We need a short make-up section for our fire-resistant busway, the four-wire trunking (three phases and neutral) that keeps fire pumps, smoke fans and emergency lights fed while a building burns. Contractors get to the end of a run, find a gap, and have nothing to put in it. Figure on 1,500 a year, built to order, at about €400 each to make. It carries 400 A at 400 V, 50 Hz, with the conductors no more than 70 K above the surroundings, and takes a fault of 20 kA for one second with a 40 kA peak. It has to go on supplying through two hours of fire at 950 °C, and it mustn't lead smoke along inside. IEC 61439-6 applies, with IP54 once it's joined up.

It has to fit the joint packs and joint covers we already sell. The pack grips four plain copper blades, 55 x 4 mm, no holes, at 21 mm pitch and bare for the last 50 mm. It's 660 mm over the blade ends. The pack needs 83 mm clear across the row of blades. Each joint cover takes two M10 bolts a side, 86 mm apart, on faces 210 mm apart, 98 mm back from the blade ends. Earth has to run through from one joint cover to the next and take 12 kA for a second. Keep at least 8 mm of air from bare live metal to anything else.

One fitter lifts it, sometimes by one corner, so 20 kg at most, and it must pass through a 250 x 190 mm opening. People will shove it about: a 150 N push from the side at the exposed ends mustn't leave anything bent. Once it's lying on cross hangers, somebody will rest 90 kg on a plank across it, and that mustn't leave a mark either.

**Design reasoning**

**What the fire and the fault ask for**

The blades settle the copper. A 55 x 4 mm bar with 1 mm edge radii has 219 mm², so 400 A is 1.8 A/mm². With hot copper at 2.2e-8 ohm·m, three loaded bars lose 3 x 400² x 2.2e-8 / 219e-6 = 48 W per metre. That heat must leave through whatever keeps the fire out, and this conflict shapes the whole section.

A 20 kA fault for one second heats the bars by about 55 to 60 K, which is harmless. The 40 kA peak is worse, because it drives the bars apart.

My first layout keeps the bars at 21 mm pitch in air. The peak then gives about 9.5 N/mm between neighbours. Over a 350 mm span with fixed ends that is 9.5 x 350² / 12 = 97,000 N·mm on a section modulus of 147 mm³, or 660 MPa. The bars would need ceramic posts inside, and the air between them would be a flue. I stack them face to face instead and fan them out only at the ends.

**A tight stack that opens to the pack**

Each bar is one piece of tinned ETP copper with no joint inside. Ten layers of 0.125 mm mica tape make 1.25 mm on each face, so the stack pitch is 6.5 mm. Plastic film would be thinner, but it burns; mica still insulates at 950 °C. The bars leave the stack 225 mm from mid-length and reach the 21 mm pitch at 253 mm. The two outer bars step sideways by 21.75 mm and the inner two by 7.25 mm, with bends of 10 mm radius on the centre line.

A machine winds the straight and cannot follow the bends, so the offsets are taped by hand from the same roll. The two windings lap for 30 mm inside the casing, and each is thinned there so that the build stays at 1.25 mm.

Glass tape 0.5 mm thick binds the four bars into a block 27 x 58.5 mm. Two steel hat sections, 350 mm long, close round it with twelve M6 bolts. Their flanges start 0.4 mm apart, so drawing them shut springs the hats on to the stack. Taking the bars as wide plates, the peak force is at most µ0·I²/2w = 18 N/mm, half of it on each flange. With 13.25 mm from hat wall to bolt line, the 2 mm flange sees 9.15 x 13.25 / 2 / 0.667 = 91 MPa if the hat's wall can't turn, and twice that, 182 MPa, if it turns freely. Drawing the flanges shut adds its own stress. I keep mild sheet below 132 MPa, 0.6 of a typical 220 MPa yield, so the flange isn't yet shown to hold. Collars on the binding, 0.5 mm beyond each end of the casing, stop the core sliding in a riser.

**Keeping fire out and letting 48 W/m through**

A poured mineral filling would be simple. Filling 131 x 151 x 350 mm round the stack at 2.2 kg/l weighs 14 kg, and the copper adds 5.2 kg, so less than 1 kg of the 20 is left for all the steel. Ceramic fibre board is light and is cut without tools of its own.

Thickness is a compromise. At 0.07 W/mK and a mean perimeter of 0.49 m, 18 mm of board costs about 25 K. A 25 mm board, with its shorter mean perimeter of 0.46 m, would cost about 37 K, and I estimate the total rise at 56 to 65 K already, so it could break the 70 K limit. I take 18 mm for all four walls and for the end walls, from one stock thickness. The casing is painted, because much of its heat crosses the air gap by radiation.

**Holding the core from its ends**

Brackets through the side boards would carry fire heat straight to the core. I hold the core at its ends only, with parts that are needed there anyway and pass through the end walls. A 3 mm steel guard stands on each side of the blades, 85 mm from its partner, which leaves 9 mm of air to the nearest blade. Its narrow tab is spot welded to the casing, a step carries it outwards, and a 104 mm tongue runs up beside the bare tips. The step also flexes as the warm core outgrows the shell.

A side push of 150 N at the guard's end acts 120.5 mm above its support: 18,075 N·mm on 156 mm³ is 116 MPa. In 2.5 mm sheet it would be 167 MPa.

The shell is two side channels and two covers in 2 mm galvanised steel. An aluminium extrusion would melt in this fire. The channels' flanges face outwards, so the cover bolts and nuts stay outside the barrier. Each end of a channel's web is turned in as a ledge, and an ear of 2.5 mm sheet is spot welded on it to take the joint cover. A fillet joins ear to guard, so casing half, two guards, two ears and channel become one weldment.

If the section is lifted by one ear, I take 190 N at 48.75 mm from the middle of the ledge: 9,260 N·mm on 100 mm³, or 93 MPa. The ledge relies on the guard's weld for help; I estimate 75 MPa there.

The pack has no place for a fifth blade, so the shell is the earth conductor. Its narrowest point is the spot welds: two ears with four 7 mm spots each give 308 mm². At 52 A/mm² for one second, 12 kA needs 231 mm².

**Making 1,500 a year**

At €400 a section and this volume I don't want press tools. All the sheet parts are laser cut and bent on a brake, and the weldments are powder coated after welding. That asks for flat laps that welding electrodes can reach; the ledge has 17 mm. Bars are sawn from drawn flat, bent and tinned. Boards are sawn, and the end walls are routed to fit round the core and guards. Bolts and nuts are bought M6 flange types, 32 sets, with serrations that cut through the coat to bond the covers. The mica tape for the offsets is bought on the roll.

**Closing it up**

Each bar is wound, taped and flash-tested. The four are stacked with level tips and bound. The two weldments close round them and the casing bolts go in from front and rear, while there is still room for a ratchet. Then come the side boards, the rear and front boards and the half end walls, and after them the covers. Last, each mouth is turned upwards and filled with 11 mm of elastic firestop silicone, with the end wall as its floor. Labels finish it.

**Check against the brief**

- Joint interface: met. Blades 55 x 4 mm at 21 mm pitch, bare for 50 mm, 660 mm overall; 85 mm between guards, where the pack needs 83; 11 mm holes 86 mm apart on faces 210 mm apart, 98 mm back from the tips.
- Air gap of 8 mm: met as drawn, with 17 mm between tips and 9 mm to the guards. Tolerances take the 9 mm down to an estimated 8.3 mm, to be gauged. A 150 N push closes it to about 6 mm while it lasts, with the section dead.
- Opening: met, 220 x 168 mm over the bolt heads, against 250 x 190 mm.
- Mass: met, about 18 kg against 20 (copper 5.2, steel 10.6, the rest about 2).
- Side push: 116 MPa in the guard; its step and the ear's shelf are estimated lower. The blades stand 3 mm beyond the guards and rely on them to take the push. To be tested.
- Lift by one corner: 93 MPa in the ear's shelf with the pull at the middle of the ear. A hook in one bolt hole twists the shelf as well, so this is to be tested.
- 90 kg on a plank: estimated at 60 MPa in the cover, to be tested. This holds only with hangers under both webs. Hung by the edges of its rear cover, the section bears only about 460 N.
- Earth: the steel is enough by calculation, 308 mm² against 231. The ears are painted, so the joint cover's bolts need toothed washers, and that contact is to be tested at 12 kA.
- Temperature rise: estimated 56 to 65 K, to be tested. The margin is thin at the top.
- Fault: not shown. The casing flange sees 91 MPa at best and 182 if its wall turns, before the stress of closing it. The whole hat must be worked out under both loads before release, and its sheet, slit or bolt line changed if it passes 132 MPa. I estimate 74 MPa in the fanned bars; to be tested.
- Fire: to be tested. I estimate the bars at about 1,000 °C with full current, and copper melts at 1,083 °C. The mica tape is rated at 1,000 °C, so it has no margin: its insulation at the bars' heat must be proved, or a hotter grade found. The glass binding softens before that, and then the casing alone holds the stack. A burnt section is replaced.
- Smoke and IP54: to be tested, IP54 with packs and joint covers on. Until then the tips can be touched from the front, the rear and the end, and they are live if the run is switched on before its last joint is made. Before release the caution label, still blank, must tell the fitter to lock off the run's supply before he starts and to keep it locked until the joint covers are on at both ends.
- IEC 61439-6: compliance isn't shown. Its design verification, dielectric tests included, must be completed before release.
- Cost: not costed. Brake-bent sheet, one board thickness and the shell as earth conductor serve it, but the parts and the hand taping must still be priced against the €400.

design.py (build123d, millimetres) builds the pieces and their assembly, and ends with product, the parts list, where each made piece names the folder of its shop programs. Its other words: bodies: what moves as one, the first standing still; joins: how the copies of a body hold; order: each copy with the way it comes from, and how far; stands: false if it is held, hung or bolted down; mounted: what a wall, door or bench holds; part_of: the larger machine; in_place: wound, tied or threaded where it sits; carries: the load of its use; yearly: how many are made in a year; spec: the ratings, loads, sizes and flows of such a product; tools: tool points with their payload.

FILE: design.py
"""Fire-resistant sandwich busway, 400 A, four wires: a short straight section.

Pieces are drawn with z along the run and z = 0 at mid-length; the bars are stacked along x.
"""
from build123d import *

LENGTH = 660  # over the bar tips
SHEET = 2  # shell and casing
BEND_R = 2  # inside

# Conductors: 220 mm2 each, 1.8 A/mm2. The tips enter the maker's joint pack, which is sold apart
BAR_T, BAR_W, BAR_EDGE_R = 4, 55, 1
BAR_BEND_R = 10  # on the centre line
TIP_PITCH, BARE = 21, 50
FAN_FROM, FAN_TO = 225, 253
WRAP = 1.25  # ten layers of mica tape all the way between the bare tips
LAP_FROM, LAP_L, LAP_T = 140, 30, 0.5  # inside the casing, each sleeve's tape laps the wrap's
BINDING, COLLAR = 0.5, 2  # glass tape, wound to a gauge, and what its collars stand above it
STACK_PITCH = BAR_T + 2 * WRAP
INNER, OUTER = 0.5, 1.5  # a bar's place, in pitches from the middle
STACK_X, STACK_Y = 2 * STACK_PITCH + BINDING, BAR_W / 2 + WRAP + BINDING
STACK_R = BAR_EDGE_R + WRAP + BINDING

# Shell: it is the earth conductor, 1800 mm2 of galvanised steel. The right side and the rear mirror the left side and the front
SHELL_L, SHELL_W, SHELL_D = 400, 220, 155
LIP = 17
WEB_X, FLANGE_X = 67.5, 95  # outside of a side channel's web, edge of its flanges
BOLT_X, BOLT_ROWS = 82.5, (-178, -123, 0, 123, 178)
COVER_HOLES = [(x, z) for x in (-BOLT_X, BOLT_X) for z in BOLT_ROWS]
BOLT_HOLE = 7  # M6, with room for the coat
ROOM_X, ROOM_Y = WEB_X - SHEET, SHELL_D / 2 - SHEET  # inside the shell
LEDGE = 21  # each end of a web is turned in to carry an ear
SHELF_Z = SHELL_L / 2 + BEND_R + SHEET  # top of the ledges and of the seal

# Inner casing: two hat sections, bolted round the stack
CASING_L, CASING_W = 350, 112
CASING_BOLT_Y, CASING_PITCH, CASING_BOLTS_A_SIDE = 44, 58, 6
CASING_ROWS = [(n - (CASING_BOLTS_A_SIDE - 1) / 2) * CASING_PITCH for n in range(CASING_BOLTS_A_SIDE)]
CASING_HOLES = [(y, z) for y in (-CASING_BOLT_Y, CASING_BOLT_Y) for z in CASING_ROWS]
SLIT = 0.4  # between the flanges: as the bolts draw it shut, the hats spring and squeeze the stack
PLAY = 0.5  # of the casing over the stack's edges and to each collar, and round the spacers
CASING_X, CASING_Y, CASING_FLANGE_X = STACK_X + SHEET, STACK_Y + PLAY + SHEET, SLIT / 2 + SHEET

# Guards and ears. Channel, ears, guards and casing half are one weldment, which carries the core and earths it
GUARD_T, GUARD_GAP, GUARD_W, GUARD_TOP, GUARD_R = 3, 85, 104, 327, 12  # bent at a radius of its thickness
GUARD_X = GUARD_GAP / 2 + GUARD_T  # its outer face
TAB_W, TAB_Z, STEP_Z = 54, 110, 155  # the tab lies on the casing; the step flexes as the core grows with heat
TONGUE_Z = STEP_Z + 1.5 * GUARD_T  # the guard widens above its step
EAR_T, EAR_X, EAR_W, EAR_TOP, EAR_R, SHELF_W = 2.5, 105, 152, 258, 1, 96
# ISO 273 clearance for the joint cover's M10 bolts, whose toothed washers cut through the coat to the zinc
EAR_HOLE, EAR_HOLE_PITCH, EAR_HOLE_Z = 11, 86, 232
RELIEF_Z = SHELF_Z + 1.5 * EAR_T + BEND_R  # a slot frees the ear's bend at each side of its shelf

# Fire barrier: a closed box of board that lines the shell. The casing radiates to it; at 400 A the bars rise 60 K
BOARD_T = 18  # boards and spacers
BOARD_PLAY = 1  # at each edge of a board; the joints are pointed with fibre mastic
BOARD_L = CASING_L - 2 * BOARD_PLAY
SEAL_Z, SEAL_LAP = CASING_L / 2 + BOARD_T, 4.5  # the seal lies on the spacers, and caps the corner between channel and cover

# Labels, blank
FILM, LABEL_W, LABEL_R = 0.2, 136, 1
PHASE_LABEL_H, PHASE_LABEL_Z = 27, 144
DATA_LABEL_H, CAUTION_Z, RATING_Z = 91, 19, -74

# DIN 6921 flange bolt M6 x 16, DIN 6923 flange nut M6. Both are serrated: their teeth cut through the coat and bond cover to channel
THREAD, PITCH, BOLT_L = 6, 1, 16
FLATS, HEAD_H, NUT_H, FLANGE_D, FLANGE_H = 10, 6.6, 6, 14.2, 1.1

# Centre lines of the bent sheet pieces: x, y for the long ones; x, z for ledges, guard and ear
HALF = SHEET / 2


def both_ways(points):
    """A centre line and its mirror image across the first axis."""
    return [(u, -v) for u, v in points] + points[::-1]


COVER_LINE = [(v, u) for u, v in both_ways([(SHELL_D / 2 - LIP, SHELL_W / 2 - HALF), (ROOM_Y + HALF, SHELL_W / 2 - HALF)])]
CHANNEL_LINE = both_ways([(FLANGE_X, ROOM_Y - HALF), (ROOM_X + HALF, ROOM_Y - HALF)])
LEDGE_LINE = both_ways([(WEB_X - LEDGE, SHELF_Z - HALF), (ROOM_X + HALF, SHELF_Z - HALF)])
CASING_LINE = both_ways([(CASING_FLANGE_X - HALF, CASING_W / 2), (CASING_FLANGE_X - HALF, CASING_Y - HALF), (CASING_X - HALF, CASING_Y - HALF)])
GUARD_LINE = [(CASING_X + GUARD_T / 2, TAB_Z), (CASING_X + GUARD_T / 2, STEP_Z), (GUARD_X - GUARD_T / 2, STEP_Z), (GUARD_X - GUARD_T / 2, GUARD_TOP)]
EAR_LINE = [(GUARD_X, SHELF_Z + EAR_T / 2), (EAR_X - EAR_T / 2, SHELF_Z + EAR_T / 2), (EAR_X - EAR_T / 2, EAR_TOP)]
UP = (Align.CENTER, Align.CENTER, Align.MIN)


def bent_section(line, thickness=SHEET, radius=BEND_R):
    with BuildSketch() as section:
        with BuildLine():
            FilletPolyline(line, radius=radius + thickness / 2)
        trace(line_width=thickness)
    return section.sketch


def fan_line(place, reach):
    """x, z of a bar's end: from the tip pitch back into the tight stack."""
    return [(place * TIP_PITCH, reach), (place * TIP_PITCH, FAN_TO), (place * STACK_PITCH, FAN_FROM)]


def bar_section(skin=0):
    with BuildSketch() as section:
        RectangleRounded(BAR_T + 2 * skin, BAR_W + 2 * skin, BAR_EDGE_R + skin)
    return section.sketch


def bent_flat(line, skin=0):
    """The bar's round-edged section, with a skin on it, along a centre line."""
    thickness = BAR_T + 2 * skin
    with BuildPart() as flat:
        extrude(Plane.XZ * bent_section(line, thickness, BAR_BEND_R - thickness / 2), amount=BAR_W / 2 + skin, both=True)
        fillet(flat.faces().filter_by(Plane.XZ).edges().filter_by(Axis.X, reverse=True), BAR_EDGE_R + skin)
    return flat.part


def make_bar(place):
    return bent_flat(both_ways(fan_line(place, LENGTH / 2)))


def make_inner_bar():
    return make_bar(INNER)


def make_outer_bar():
    return make_bar(OUTER)


def make_mica_wrap():
    with BuildPart() as wrap:
        extrude(bar_section(WRAP), amount=LAP_FROM, both=True)
        extrude(bar_section(LAP_T), amount=LAP_FROM + LAP_L, both=True)
        extrude(bar_section(), amount=LAP_FROM + LAP_L, both=True, mode=Mode.SUBTRACT)
    return wrap.part


def make_sleeve(place):
    """The same mica tape, wound on by hand from the end of the machine's wrap and round the offset."""
    line = fan_line(place, LENGTH / 2 - BARE) + [(place * STACK_PITCH, LAP_FROM)]
    with BuildPart() as sleeve:
        add(bent_flat(line, WRAP))
        add(bent_flat(line), mode=Mode.SUBTRACT)
        with BuildSketch(Plane.XY.offset(LAP_FROM)), Locations((place * STACK_PITCH, 0)):
            add(bar_section(LAP_T))
        extrude(amount=LAP_L, mode=Mode.SUBTRACT)
    return sleeve.part


def make_inner_sleeve():
    return make_sleeve(INNER)


def make_outer_sleeve():
    return make_sleeve(OUTER)


def stack_section(skin=0):
    with BuildSketch() as section:
        RectangleRounded(2 * (STACK_X + skin), 2 * (STACK_Y + skin), STACK_R + skin)
    return section.sketch


def make_binding():
    """Built up to a collar beyond each end of the casing: the collars locate the bars lengthwise."""
    with BuildPart() as binding:
        extrude(Plane.XY.offset(CASING_L / 2 + PLAY) * stack_section(COLLAR), amount=BOARD_T - PLAY)
        mirror(about=Plane.XY)
        extrude(stack_section(), amount=SEAL_Z, both=True)
        extrude(stack_section(-BINDING), amount=SEAL_Z, both=True, mode=Mode.SUBTRACT)
    return binding.part


def make_casing_half():
    with BuildPart() as casing:
        extrude(bent_section(CASING_LINE), amount=CASING_L / 2, both=True)
        with Locations(Plane.YZ), Locations(CASING_HOLES):
            Hole(BOLT_HOLE / 2)
    return casing.part


def make_guard():
    with BuildPart() as guard:
        extrude(Plane.XZ * bent_section(GUARD_LINE, GUARD_T, GUARD_T), amount=GUARD_W / 2, both=True)
        fillet(guard.edges().filter_by(Axis.X).group_by(Axis.Z)[-1], GUARD_R)
        with BuildSketch(Plane.XY.offset(TONGUE_Z)):  # tab and step are narrower than the tongue
            Rectangle(2 * GUARD_GAP, GUARD_W)
            Rectangle(2 * GUARD_GAP, TAB_W, mode=Mode.SUBTRACT)
        extrude(amount=TAB_Z - TONGUE_Z, mode=Mode.SUBTRACT)
    return guard.part


def ear_plate():
    """The ear's upright plate, from the level of its shelf, with the room for the bend and its two reliefs."""
    with BuildSketch() as plate:
        with Locations((0, SHELF_Z)):
            RectangleRounded(EAR_W, EAR_TOP - SHELF_Z, EAR_R, align=(Align.CENTER, Align.MIN))
            Rectangle(SHELF_W, 2 * (EAR_T + BEND_R), mode=Mode.SUBTRACT)
            with GridLocations(SHELF_W + EAR_T, 0, 2, 1):
                SlotOverall(2 * (RELIEF_Z - SHELF_Z), EAR_T, rotation=90, mode=Mode.SUBTRACT)
    return plate.sketch


def make_ear():
    with BuildPart() as ear:
        extrude(Plane.XZ * bent_section(EAR_LINE, EAR_T), amount=SHELF_W / 2, both=True)
        extrude(Plane.YZ.offset(EAR_X) * ear_plate(), amount=EAR_T, dir=(-1, 0, 0))
        with Locations(Plane.YZ.offset(EAR_X)), Locations((0, EAR_HOLE_Z)), GridLocations(EAR_HOLE_PITCH, 0, 2, 1):
            Hole(EAR_HOLE / 2)
    return ear.part


def make_spacer():
    """Half the barrier's end wall and the floor of the seal. It slides in round the collar and both guards."""
    with BuildPart() as spacer:
        with BuildSketch():
            Rectangle(2 * (ROOM_X - PLAY), ROOM_Y - PLAY, align=(Align.CENTER, Align.MIN))
            add(stack_section(COLLAR + PLAY), mode=Mode.SUBTRACT)
            with GridLocations(GUARD_GAP + GUARD_T, 0, 2, 1):
                SlotCenterToCenter(GUARD_W, GUARD_T + 2 * BOARD_PLAY, rotation=90, mode=Mode.SUBTRACT)
        extrude(amount=BOARD_T)
    return spacer.part


def make_board(width):
    with BuildPart() as board:
        Box(BOARD_T, width - 2 * BOARD_PLAY, BOARD_L, align=(Align.MAX, Align.CENTER, Align.CENTER))
    return board.part


def make_side_board():
    return make_board(2 * ROOM_Y)


def make_edge_board():
    """Front and rear: shut in by the casing's flanges, it keeps the side boards against the webs."""
    return make_board(2 * (ROOM_X - BOARD_T))


def make_side_channel():
    with BuildPart() as channel:
        extrude(bent_section(CHANNEL_LINE), amount=SHELL_L / 2, both=True)
        extrude(Plane.XZ * bent_section(LEDGE_LINE), amount=SHELF_W / 2, both=True)
        with Locations(Plane.XZ), Locations([(BOLT_X, z) for z in BOLT_ROWS]):
            Hole(BOLT_HOLE / 2)
    return channel.part


def make_cover():
    with BuildPart() as cover:
        extrude(bent_section(COVER_LINE), amount=SHELL_L / 2, both=True)
        with Locations(Plane.XZ), Locations(COVER_HOLES):
            Hole(BOLT_HOLE / 2)
    return cover.part


def make_end_seal():
    """Elastic firestop sealant, struck off level with the channels' ledges. It bears no load and follows the bars as they grow."""
    steel = [Rot(0, 0, turn) * piece for piece in (make_guard(), make_side_channel()) for turn in (0, 180)]
    with BuildPart() as seal:
        with BuildSketch(Plane.XY.offset(SEAL_Z)):
            Rectangle(2 * ROOM_X, 2 * ROOM_Y)
        extrude(amount=SHELL_L / 2 - SEAL_Z)
        with BuildSketch(Plane.XY.offset(SHELL_L / 2)):
            Rectangle(2 * (ROOM_X + SEAL_LAP), SHELL_D)
        extrude(amount=SHELF_Z - SHELL_L / 2)
        with BuildSketch(), GridLocations(STACK_PITCH, 0, 4, 1):  # it plugs the grooves between the wraps
            add(bar_section(WRAP))
        extrude(amount=SHELF_Z, mode=Mode.SUBTRACT)
        add(steel, mode=Mode.SUBTRACT)
    return seal.part


def make_label(height):
    with BuildPart() as label:
        with BuildSketch():
            RectangleRounded(LABEL_W, height, LABEL_R)
        extrude(amount=FILM)
    return label.part


def make_phase_label():
    return make_label(PHASE_LABEL_H)


def make_data_label():
    return make_label(DATA_LABEL_H)


def flanged_hexagon(height):
    with BuildPart() as head:
        with BuildSketch():
            RegularPolygon(FLATS / 2, 6, major_radius=False)
        extrude(amount=height)
        Cone(0.475 * FLATS + 1.732 * height, 0.475 * FLATS, height, align=UP, mode=Mode.INTERSECT)  # 30 degree chamfer
        Cylinder(FLANGE_D / 2, FLANGE_H, align=UP)
        with Locations((0, 0, FLANGE_H)):
            Cone(FLANGE_D / 2, FLATS / 2, 0.22 * (FLANGE_D - FLATS), align=UP)
    return head.part


def make_bolt():
    with BuildPart() as bolt:
        add(flanged_hexagon(HEAD_H))
        with Locations((0, 0, -BOLT_L)):
            Cylinder(THREAD / 2, BOLT_L, align=UP)
        chamfer(bolt.edges().sort_by(Axis.Z)[0], 0.7 * PITCH)
    return bolt.part


def make_nut():
    with BuildPart() as nut:
        add(flanged_hexagon(NUT_H))
        Hole(THREAD / 2)
    return nut.part


if __name__ == "__main__":
    middle = Location((0, 0, LENGTH / 2))
    sides = [middle, middle * Rot(0, 0, 180)]  # right, left
    corners = [side * Rot(flip, 0, 0) for side in sides for flip in (0, 180)]
    front = middle * Plane.XZ.offset(SHELL_D / 2).location

    def seat(point, way):
        return middle * Plane(point, z_dir=way).location

    shell_holes = [(x, s, z) for s in (1, -1) for x, z in COVER_HOLES]  # rear, then front
    inner_bar, outer_bar, wrap = make_inner_bar(), make_outer_bar(), make_mica_wrap()
    inner_sleeve, outer_sleeve = make_inner_sleeve(), make_outer_sleeve()
    casing, guard, ear, spacer, seal = make_casing_half(), make_guard(), make_ear(), make_spacer(), make_end_seal()
    side_board, edge_board, channel, cover = make_side_board(), make_edge_board(), make_side_channel(), make_cover()
    phase_label, data_label, bolt, nut = make_phase_label(), make_data_label(), make_bolt(), make_nut()

    assembly = Compound(children=[
        *[side * inner_bar for side in sides],  # Inner bar
        *[side * outer_bar for side in sides],  # Outer bar
        *[side * Pos(place * STACK_PITCH, 0) * wrap for place in (INNER, OUTER) for side in sides],  # Mica wrap
        *[corner * inner_sleeve for corner in corners],  # Inner sleeve
        *[corner * outer_sleeve for corner in corners],  # Outer sleeve
        middle * make_binding(),  # Binding-1
        *[side * casing for side in sides],  # Casing half
        *[corner * guard for corner in corners],  # Guard
        *[corner * ear for corner in corners],  # Ear
        *[side * Rot(0, flip, 0) * Pos(0, 0, CASING_L / 2) * spacer for side in sides for flip in (0, 180)],  # Spacer
        *[side * Pos(ROOM_X, 0) * side_board for side in sides],  # Side board
        middle * Rot(0, 0, -90) * Pos(ROOM_Y, 0) * edge_board,  # Front board-1
        middle * Rot(0, 0, 90) * Pos(ROOM_Y, 0) * edge_board,  # Rear board-1
        *[side * channel for side in sides],  # Side channel
        sides[1] * cover,  # Front cover-1
        middle * cover,  # Rear cover-1
        *[corner * seal for corner in corners[:2]],  # End seal
        *[front * Pos(0, z) * phase_label for z in (PHASE_LABEL_Z, -PHASE_LABEL_Z)],  # Phase label
        front * Pos(0, CAUTION_Z) * data_label,  # Caution label-1
        front * Pos(0, RATING_Z) * data_label,  # Rating label-1
        *[seat((x, s * SHELL_D / 2, z), (0, s, 0)) * bolt for x, s, z in shell_holes],  # Bolt
        *[seat((x, s * (ROOM_Y - SHEET), z), (0, -s, 0)) * nut for x, s, z in shell_holes],  # Nut
        *[seat((-CASING_FLANGE_X, y, z), (-1, 0, 0)) * bolt for y, z in CASING_HOLES],  # Bolt
        *[seat((CASING_FLANGE_X, y, z), (1, 0, 0)) * nut for y, z in CASING_HOLES],  # Nut
    ])

RED, WHITE, GREY = "#c8203c paint", "#f2f0e8 plastic", "#7d746a plastic"
RIGHT, LEFT, REAR, FRONT = [1, 0, 0], [-1, 0, 0], [0, 1, 0], [0, -1, 0]
REAR_BOLTS, FRONT_BOLTS, CASING_BOLTS = range(1, 11), range(11, 21), range(21, 33)
COVERS, CHANNELS = ["Front cover-1", "Rear cover-1"], ["Side channel-1", "Side channel-2"]
BOARDS = ["Front board-1", "Rear board-1", "Side board-1", "Side board-2"]
POLES = {"A": ("Outer bar-2", "Mica wrap-4", ["Outer sleeve-3", "Outer sleeve-4"]),
         "B": ("Inner bar-2", "Mica wrap-2", ["Inner sleeve-3", "Inner sleeve-4"]),
         "C": ("Inner bar-1", "Mica wrap-1", ["Inner sleeve-1", "Inner sleeve-2"]),
         "N": ("Outer bar-1", "Mica wrap-3", ["Outer sleeve-1", "Outer sleeve-2"])}
MICA_TAPE = {"bought": "glass-backed mica tape 0.125 x 25, 1000 C, from the roll", "material": "insulation winding", "finish": GREY, "grams": 35}
STEEL, FIBRE = "galvanised steel DX51D", "ceramic fibre board"


def made(folder, material, finish):
    return {"folder": folder, "material": material, "finish": finish}


def copies(name, numbers):
    return [f"{name}-{n}" for n in numbers]


def put(names, way, travel=150):
    return {"put": names, "from": way, "travel": travel}


def nuts(numbers, way):
    """They come in through the open side of each channel."""
    columns = (numbers[:len(BOLT_ROWS)], numbers[len(BOLT_ROWS):])
    return [{"put": copies("Nut", column), "path": [[0, 30 * way, 0], [out, 0, 0]]} for column, out in zip(columns, (-60, 60))]


def casing_row(name, way):
    """Bolts or nuts of the casing: they come in between casing and web, from the front and from the rear."""
    rows = (CASING_BOLTS[:CASING_BOLTS_A_SIDE], CASING_BOLTS[CASING_BOLTS_A_SIDE:])
    return [{"put": copies(name, row), "path": [[20 * way, 0, 0], [0, out, 0]]} for row, out in zip(rows, (-60, 60))]


def insulated(pole):
    bar, wrap, sleeves = POLES[pole]
    return {"group": pole, "steps": [{"put": [bar]}, {"put": [wrap], "in_place": "wound"}, {"put": sleeves, "in_place": "wound"}]}


def welded(n, way):
    """The spot welds are made while both sides are open; a jig then sets the casing to the channel for the two fillets."""
    upper, lower = 2 * n - 1, 2 * n
    return [{"group": f"casing {n}", "steps": [{"put": [f"Casing half-{n}"]}, put(copies("Guard", (upper, lower)), way)]},
            {"group": f"channel {n}", "steps": [{"put": [f"Side channel-{n}"]}, put(copies("Ear", (upper, lower)), way)]},
            {"group": f"side {n}", "steps": [{"put": [f"@casing {n}"]}, put([f"@channel {n}"], way)]}]


product = {
    "name": "Fire-resistant busway section, 400 A, four wires",
    "yearly": 1500,
    "pieces": {
        "Inner bar": made("inner_bar", "copper ETP", "tin"),
        "Outer bar": made("outer_bar", "copper ETP", "tin"),
        "Mica wrap": made("mica_wrap", "insulation winding", GREY),
        "Inner sleeve": MICA_TAPE,
        "Outer sleeve": MICA_TAPE,
        "Binding": made("binding", "insulation winding", WHITE),  # glass tape
        "Casing half": made("casing_half", STEEL, RED),
        "Guard": made("guard", STEEL, RED),
        "Ear": made("ear", STEEL, RED),
        "Spacer": made("spacer", FIBRE, WHITE),
        "Side board": made("side_board", FIBRE, WHITE),
        "Front board": made("edge_board", FIBRE, WHITE),
        "Rear board": made("edge_board", FIBRE, WHITE),
        "Side channel": made("side_channel", STEEL, RED),
        "Front cover": made("cover", STEEL, RED),
        "Rear cover": made("cover", STEEL, RED),
        "End seal": made("end_seal", "silicone", WHITE),  # a room-curing firestop sealant
        "Phase label": made("phase_label", "polyester film", "white plastic"),
        "Caution label": made("data_label", "polyester film", "#d81e28 plastic"),
        "Rating label": made("data_label", "polyester film", "white plastic"),
        "Bolt": {"bought": "serrated hex flange bolt M6 x 16, class 8.8, zinc plated, DIN 6921", "material": "steel, class 8.8", "finish": "zinc steel", "grams": 8.2,
                 "threads": [{"male": True, "d": THREAD, "pitch": PITCH, "from": [0, 0, -2 * PITCH], "to": [0, 0, -BOLT_L]}]},
        "Nut": {"bought": "serrated flange nut M6, class 8, zinc plated, DIN 6923", "material": "steel, class 8", "finish": "zinc steel", "grams": 3.8,
                "threads": [{"male": False, "d": THREAD, "pitch": PITCH, "from": [0, 0, 0], "to": [0, 0, NUT_H]}]},
    },
    "bodies": {"section": ["Rear cover-1"]},
    "joins": [
        *[[f"Guard-{n}", f"Casing half-{(n + 1) // 2}", "weld"] for n in range(1, 5)],  # four spot welds of 7 mm in the tab
        *[[f"Ear-{n}", f"Side channel-{(n + 1) // 2}", "weld"] for n in range(1, 5)],  # four spot welds of 7 mm along the ledge
        *[[f"Ear-{n}", f"Guard-{n}", "weld"] for n in range(1, 5)],  # a 2.5 mm fillet along the top of the shelf, ground free of zinc first
        *[[channel, cover, "glue"] for channel in CHANNELS for cover in COVERS],  # a film of waterproof sealant; the bolts carry the joint
        *[[tape, other, "glue"] for bar, wrap, sleeves in POLES.values() for tape in (wrap, *sleeves) for other in (bar, "Binding-1")],  # the stack's varnish
        *[[board, panel, "glue"] for board, panel in zip(BOARDS, COVERS + CHANNELS)],  # waterproof adhesive
        *[[f"End seal-{n}", other, "glue"] for n in (1, 2) for other in ("Binding-1", *COVERS, *CHANNELS)],  # it cures on to sleeves and guards as well
        *[[label, "Front cover-1", "glue"] for label in ("Phase label-1", "Phase label-2", "Caution label-1", "Rating label-1")],
    ],
    "order": [
        *[insulated(pole) for pole in POLES],
        *welded(1, RIGHT), *welded(2, LEFT),
        {"put": ["@A"]}, put(["@B"], RIGHT), put(["@C"], RIGHT), put(["@N"], RIGHT),
        {"put": ["Binding-1"], "in_place": "wound"},
        put(["@side 1"], RIGHT), put(["@side 2"], LEFT),
        *casing_row("Bolt", -1), *casing_row("Nut", 1),
        put(copies("Side board", (1, 2)), FRONT, 200),
        put(["Rear board-1"], REAR), put(copies("Spacer", (1, 2)), REAR),
        put(["Front board-1"], FRONT), put(copies("Spacer", (3, 4)), FRONT),
        put(["Rear cover-1"], REAR),
        put(copies("Bolt", REAR_BOLTS), REAR), *nuts(REAR_BOLTS, -1),
        put(["Front cover-1"], FRONT),
        put(copies("Bolt", FRONT_BOLTS), FRONT), *nuts(FRONT_BOLTS, 1),
        {"put": ["End seal-1"], "in_place": "poured"}, {"put": ["End seal-2"], "in_place": "poured"},  # each with its own end upward
        put(["Phase label-1", "Phase label-2", "Caution label-1", "Rating label-1"], FRONT, 30),
    ],
    "carries": [{"on": ["Front cover-1"], "newtons": 900, "way": REAR}],  # 90 kg, laid on by a plate that spans both webs
    # Hanger bars run across under the rear cover and bear both webs through it; they don't hold it by its edges
    "stands": False, "mounted": ["Rear cover-1"], "part_of": "busway run",
    # The run's breaker protects it. The tips are bare: IP54 and finger safety hold once packs and joint covers are on
    "spec": {"volts": 400, "amps": 400, "hz": 50, "ka": 20, "bil_kv": 8, "watts_lost": 33, "cooling": "AN", "ip": 54,
             "size": [SHELL_W, SHELL_D + 2 * HEAD_H, LENGTH], "grams": 18000,
             "loads": [{"on": "Guard-1", "newtons": 150, "way": LEFT, "at": [GUARD_X, 0, LENGTH / 2 + GUARD_TOP]},  # a hand's push
                       {"on": "Ear-1", "newtons": 190, "way": [0, 0, 1], "at": [EAR_X, 0, LENGTH / 2 + EAR_HOLE_Z]}],  # lifted by one ear
             "swap": {"pull": FRONT, "grip": "Side channel-1", "live": False, "tools": True},  # once both joints are undone
             "mates": [*[[bar, "busway joint pack"] for bar, _, _ in POLES.values()], *[[f"Ear-{n}", f"holes {EAR_HOLE_PITCH}"] for n in range(1, 5)]]},
}
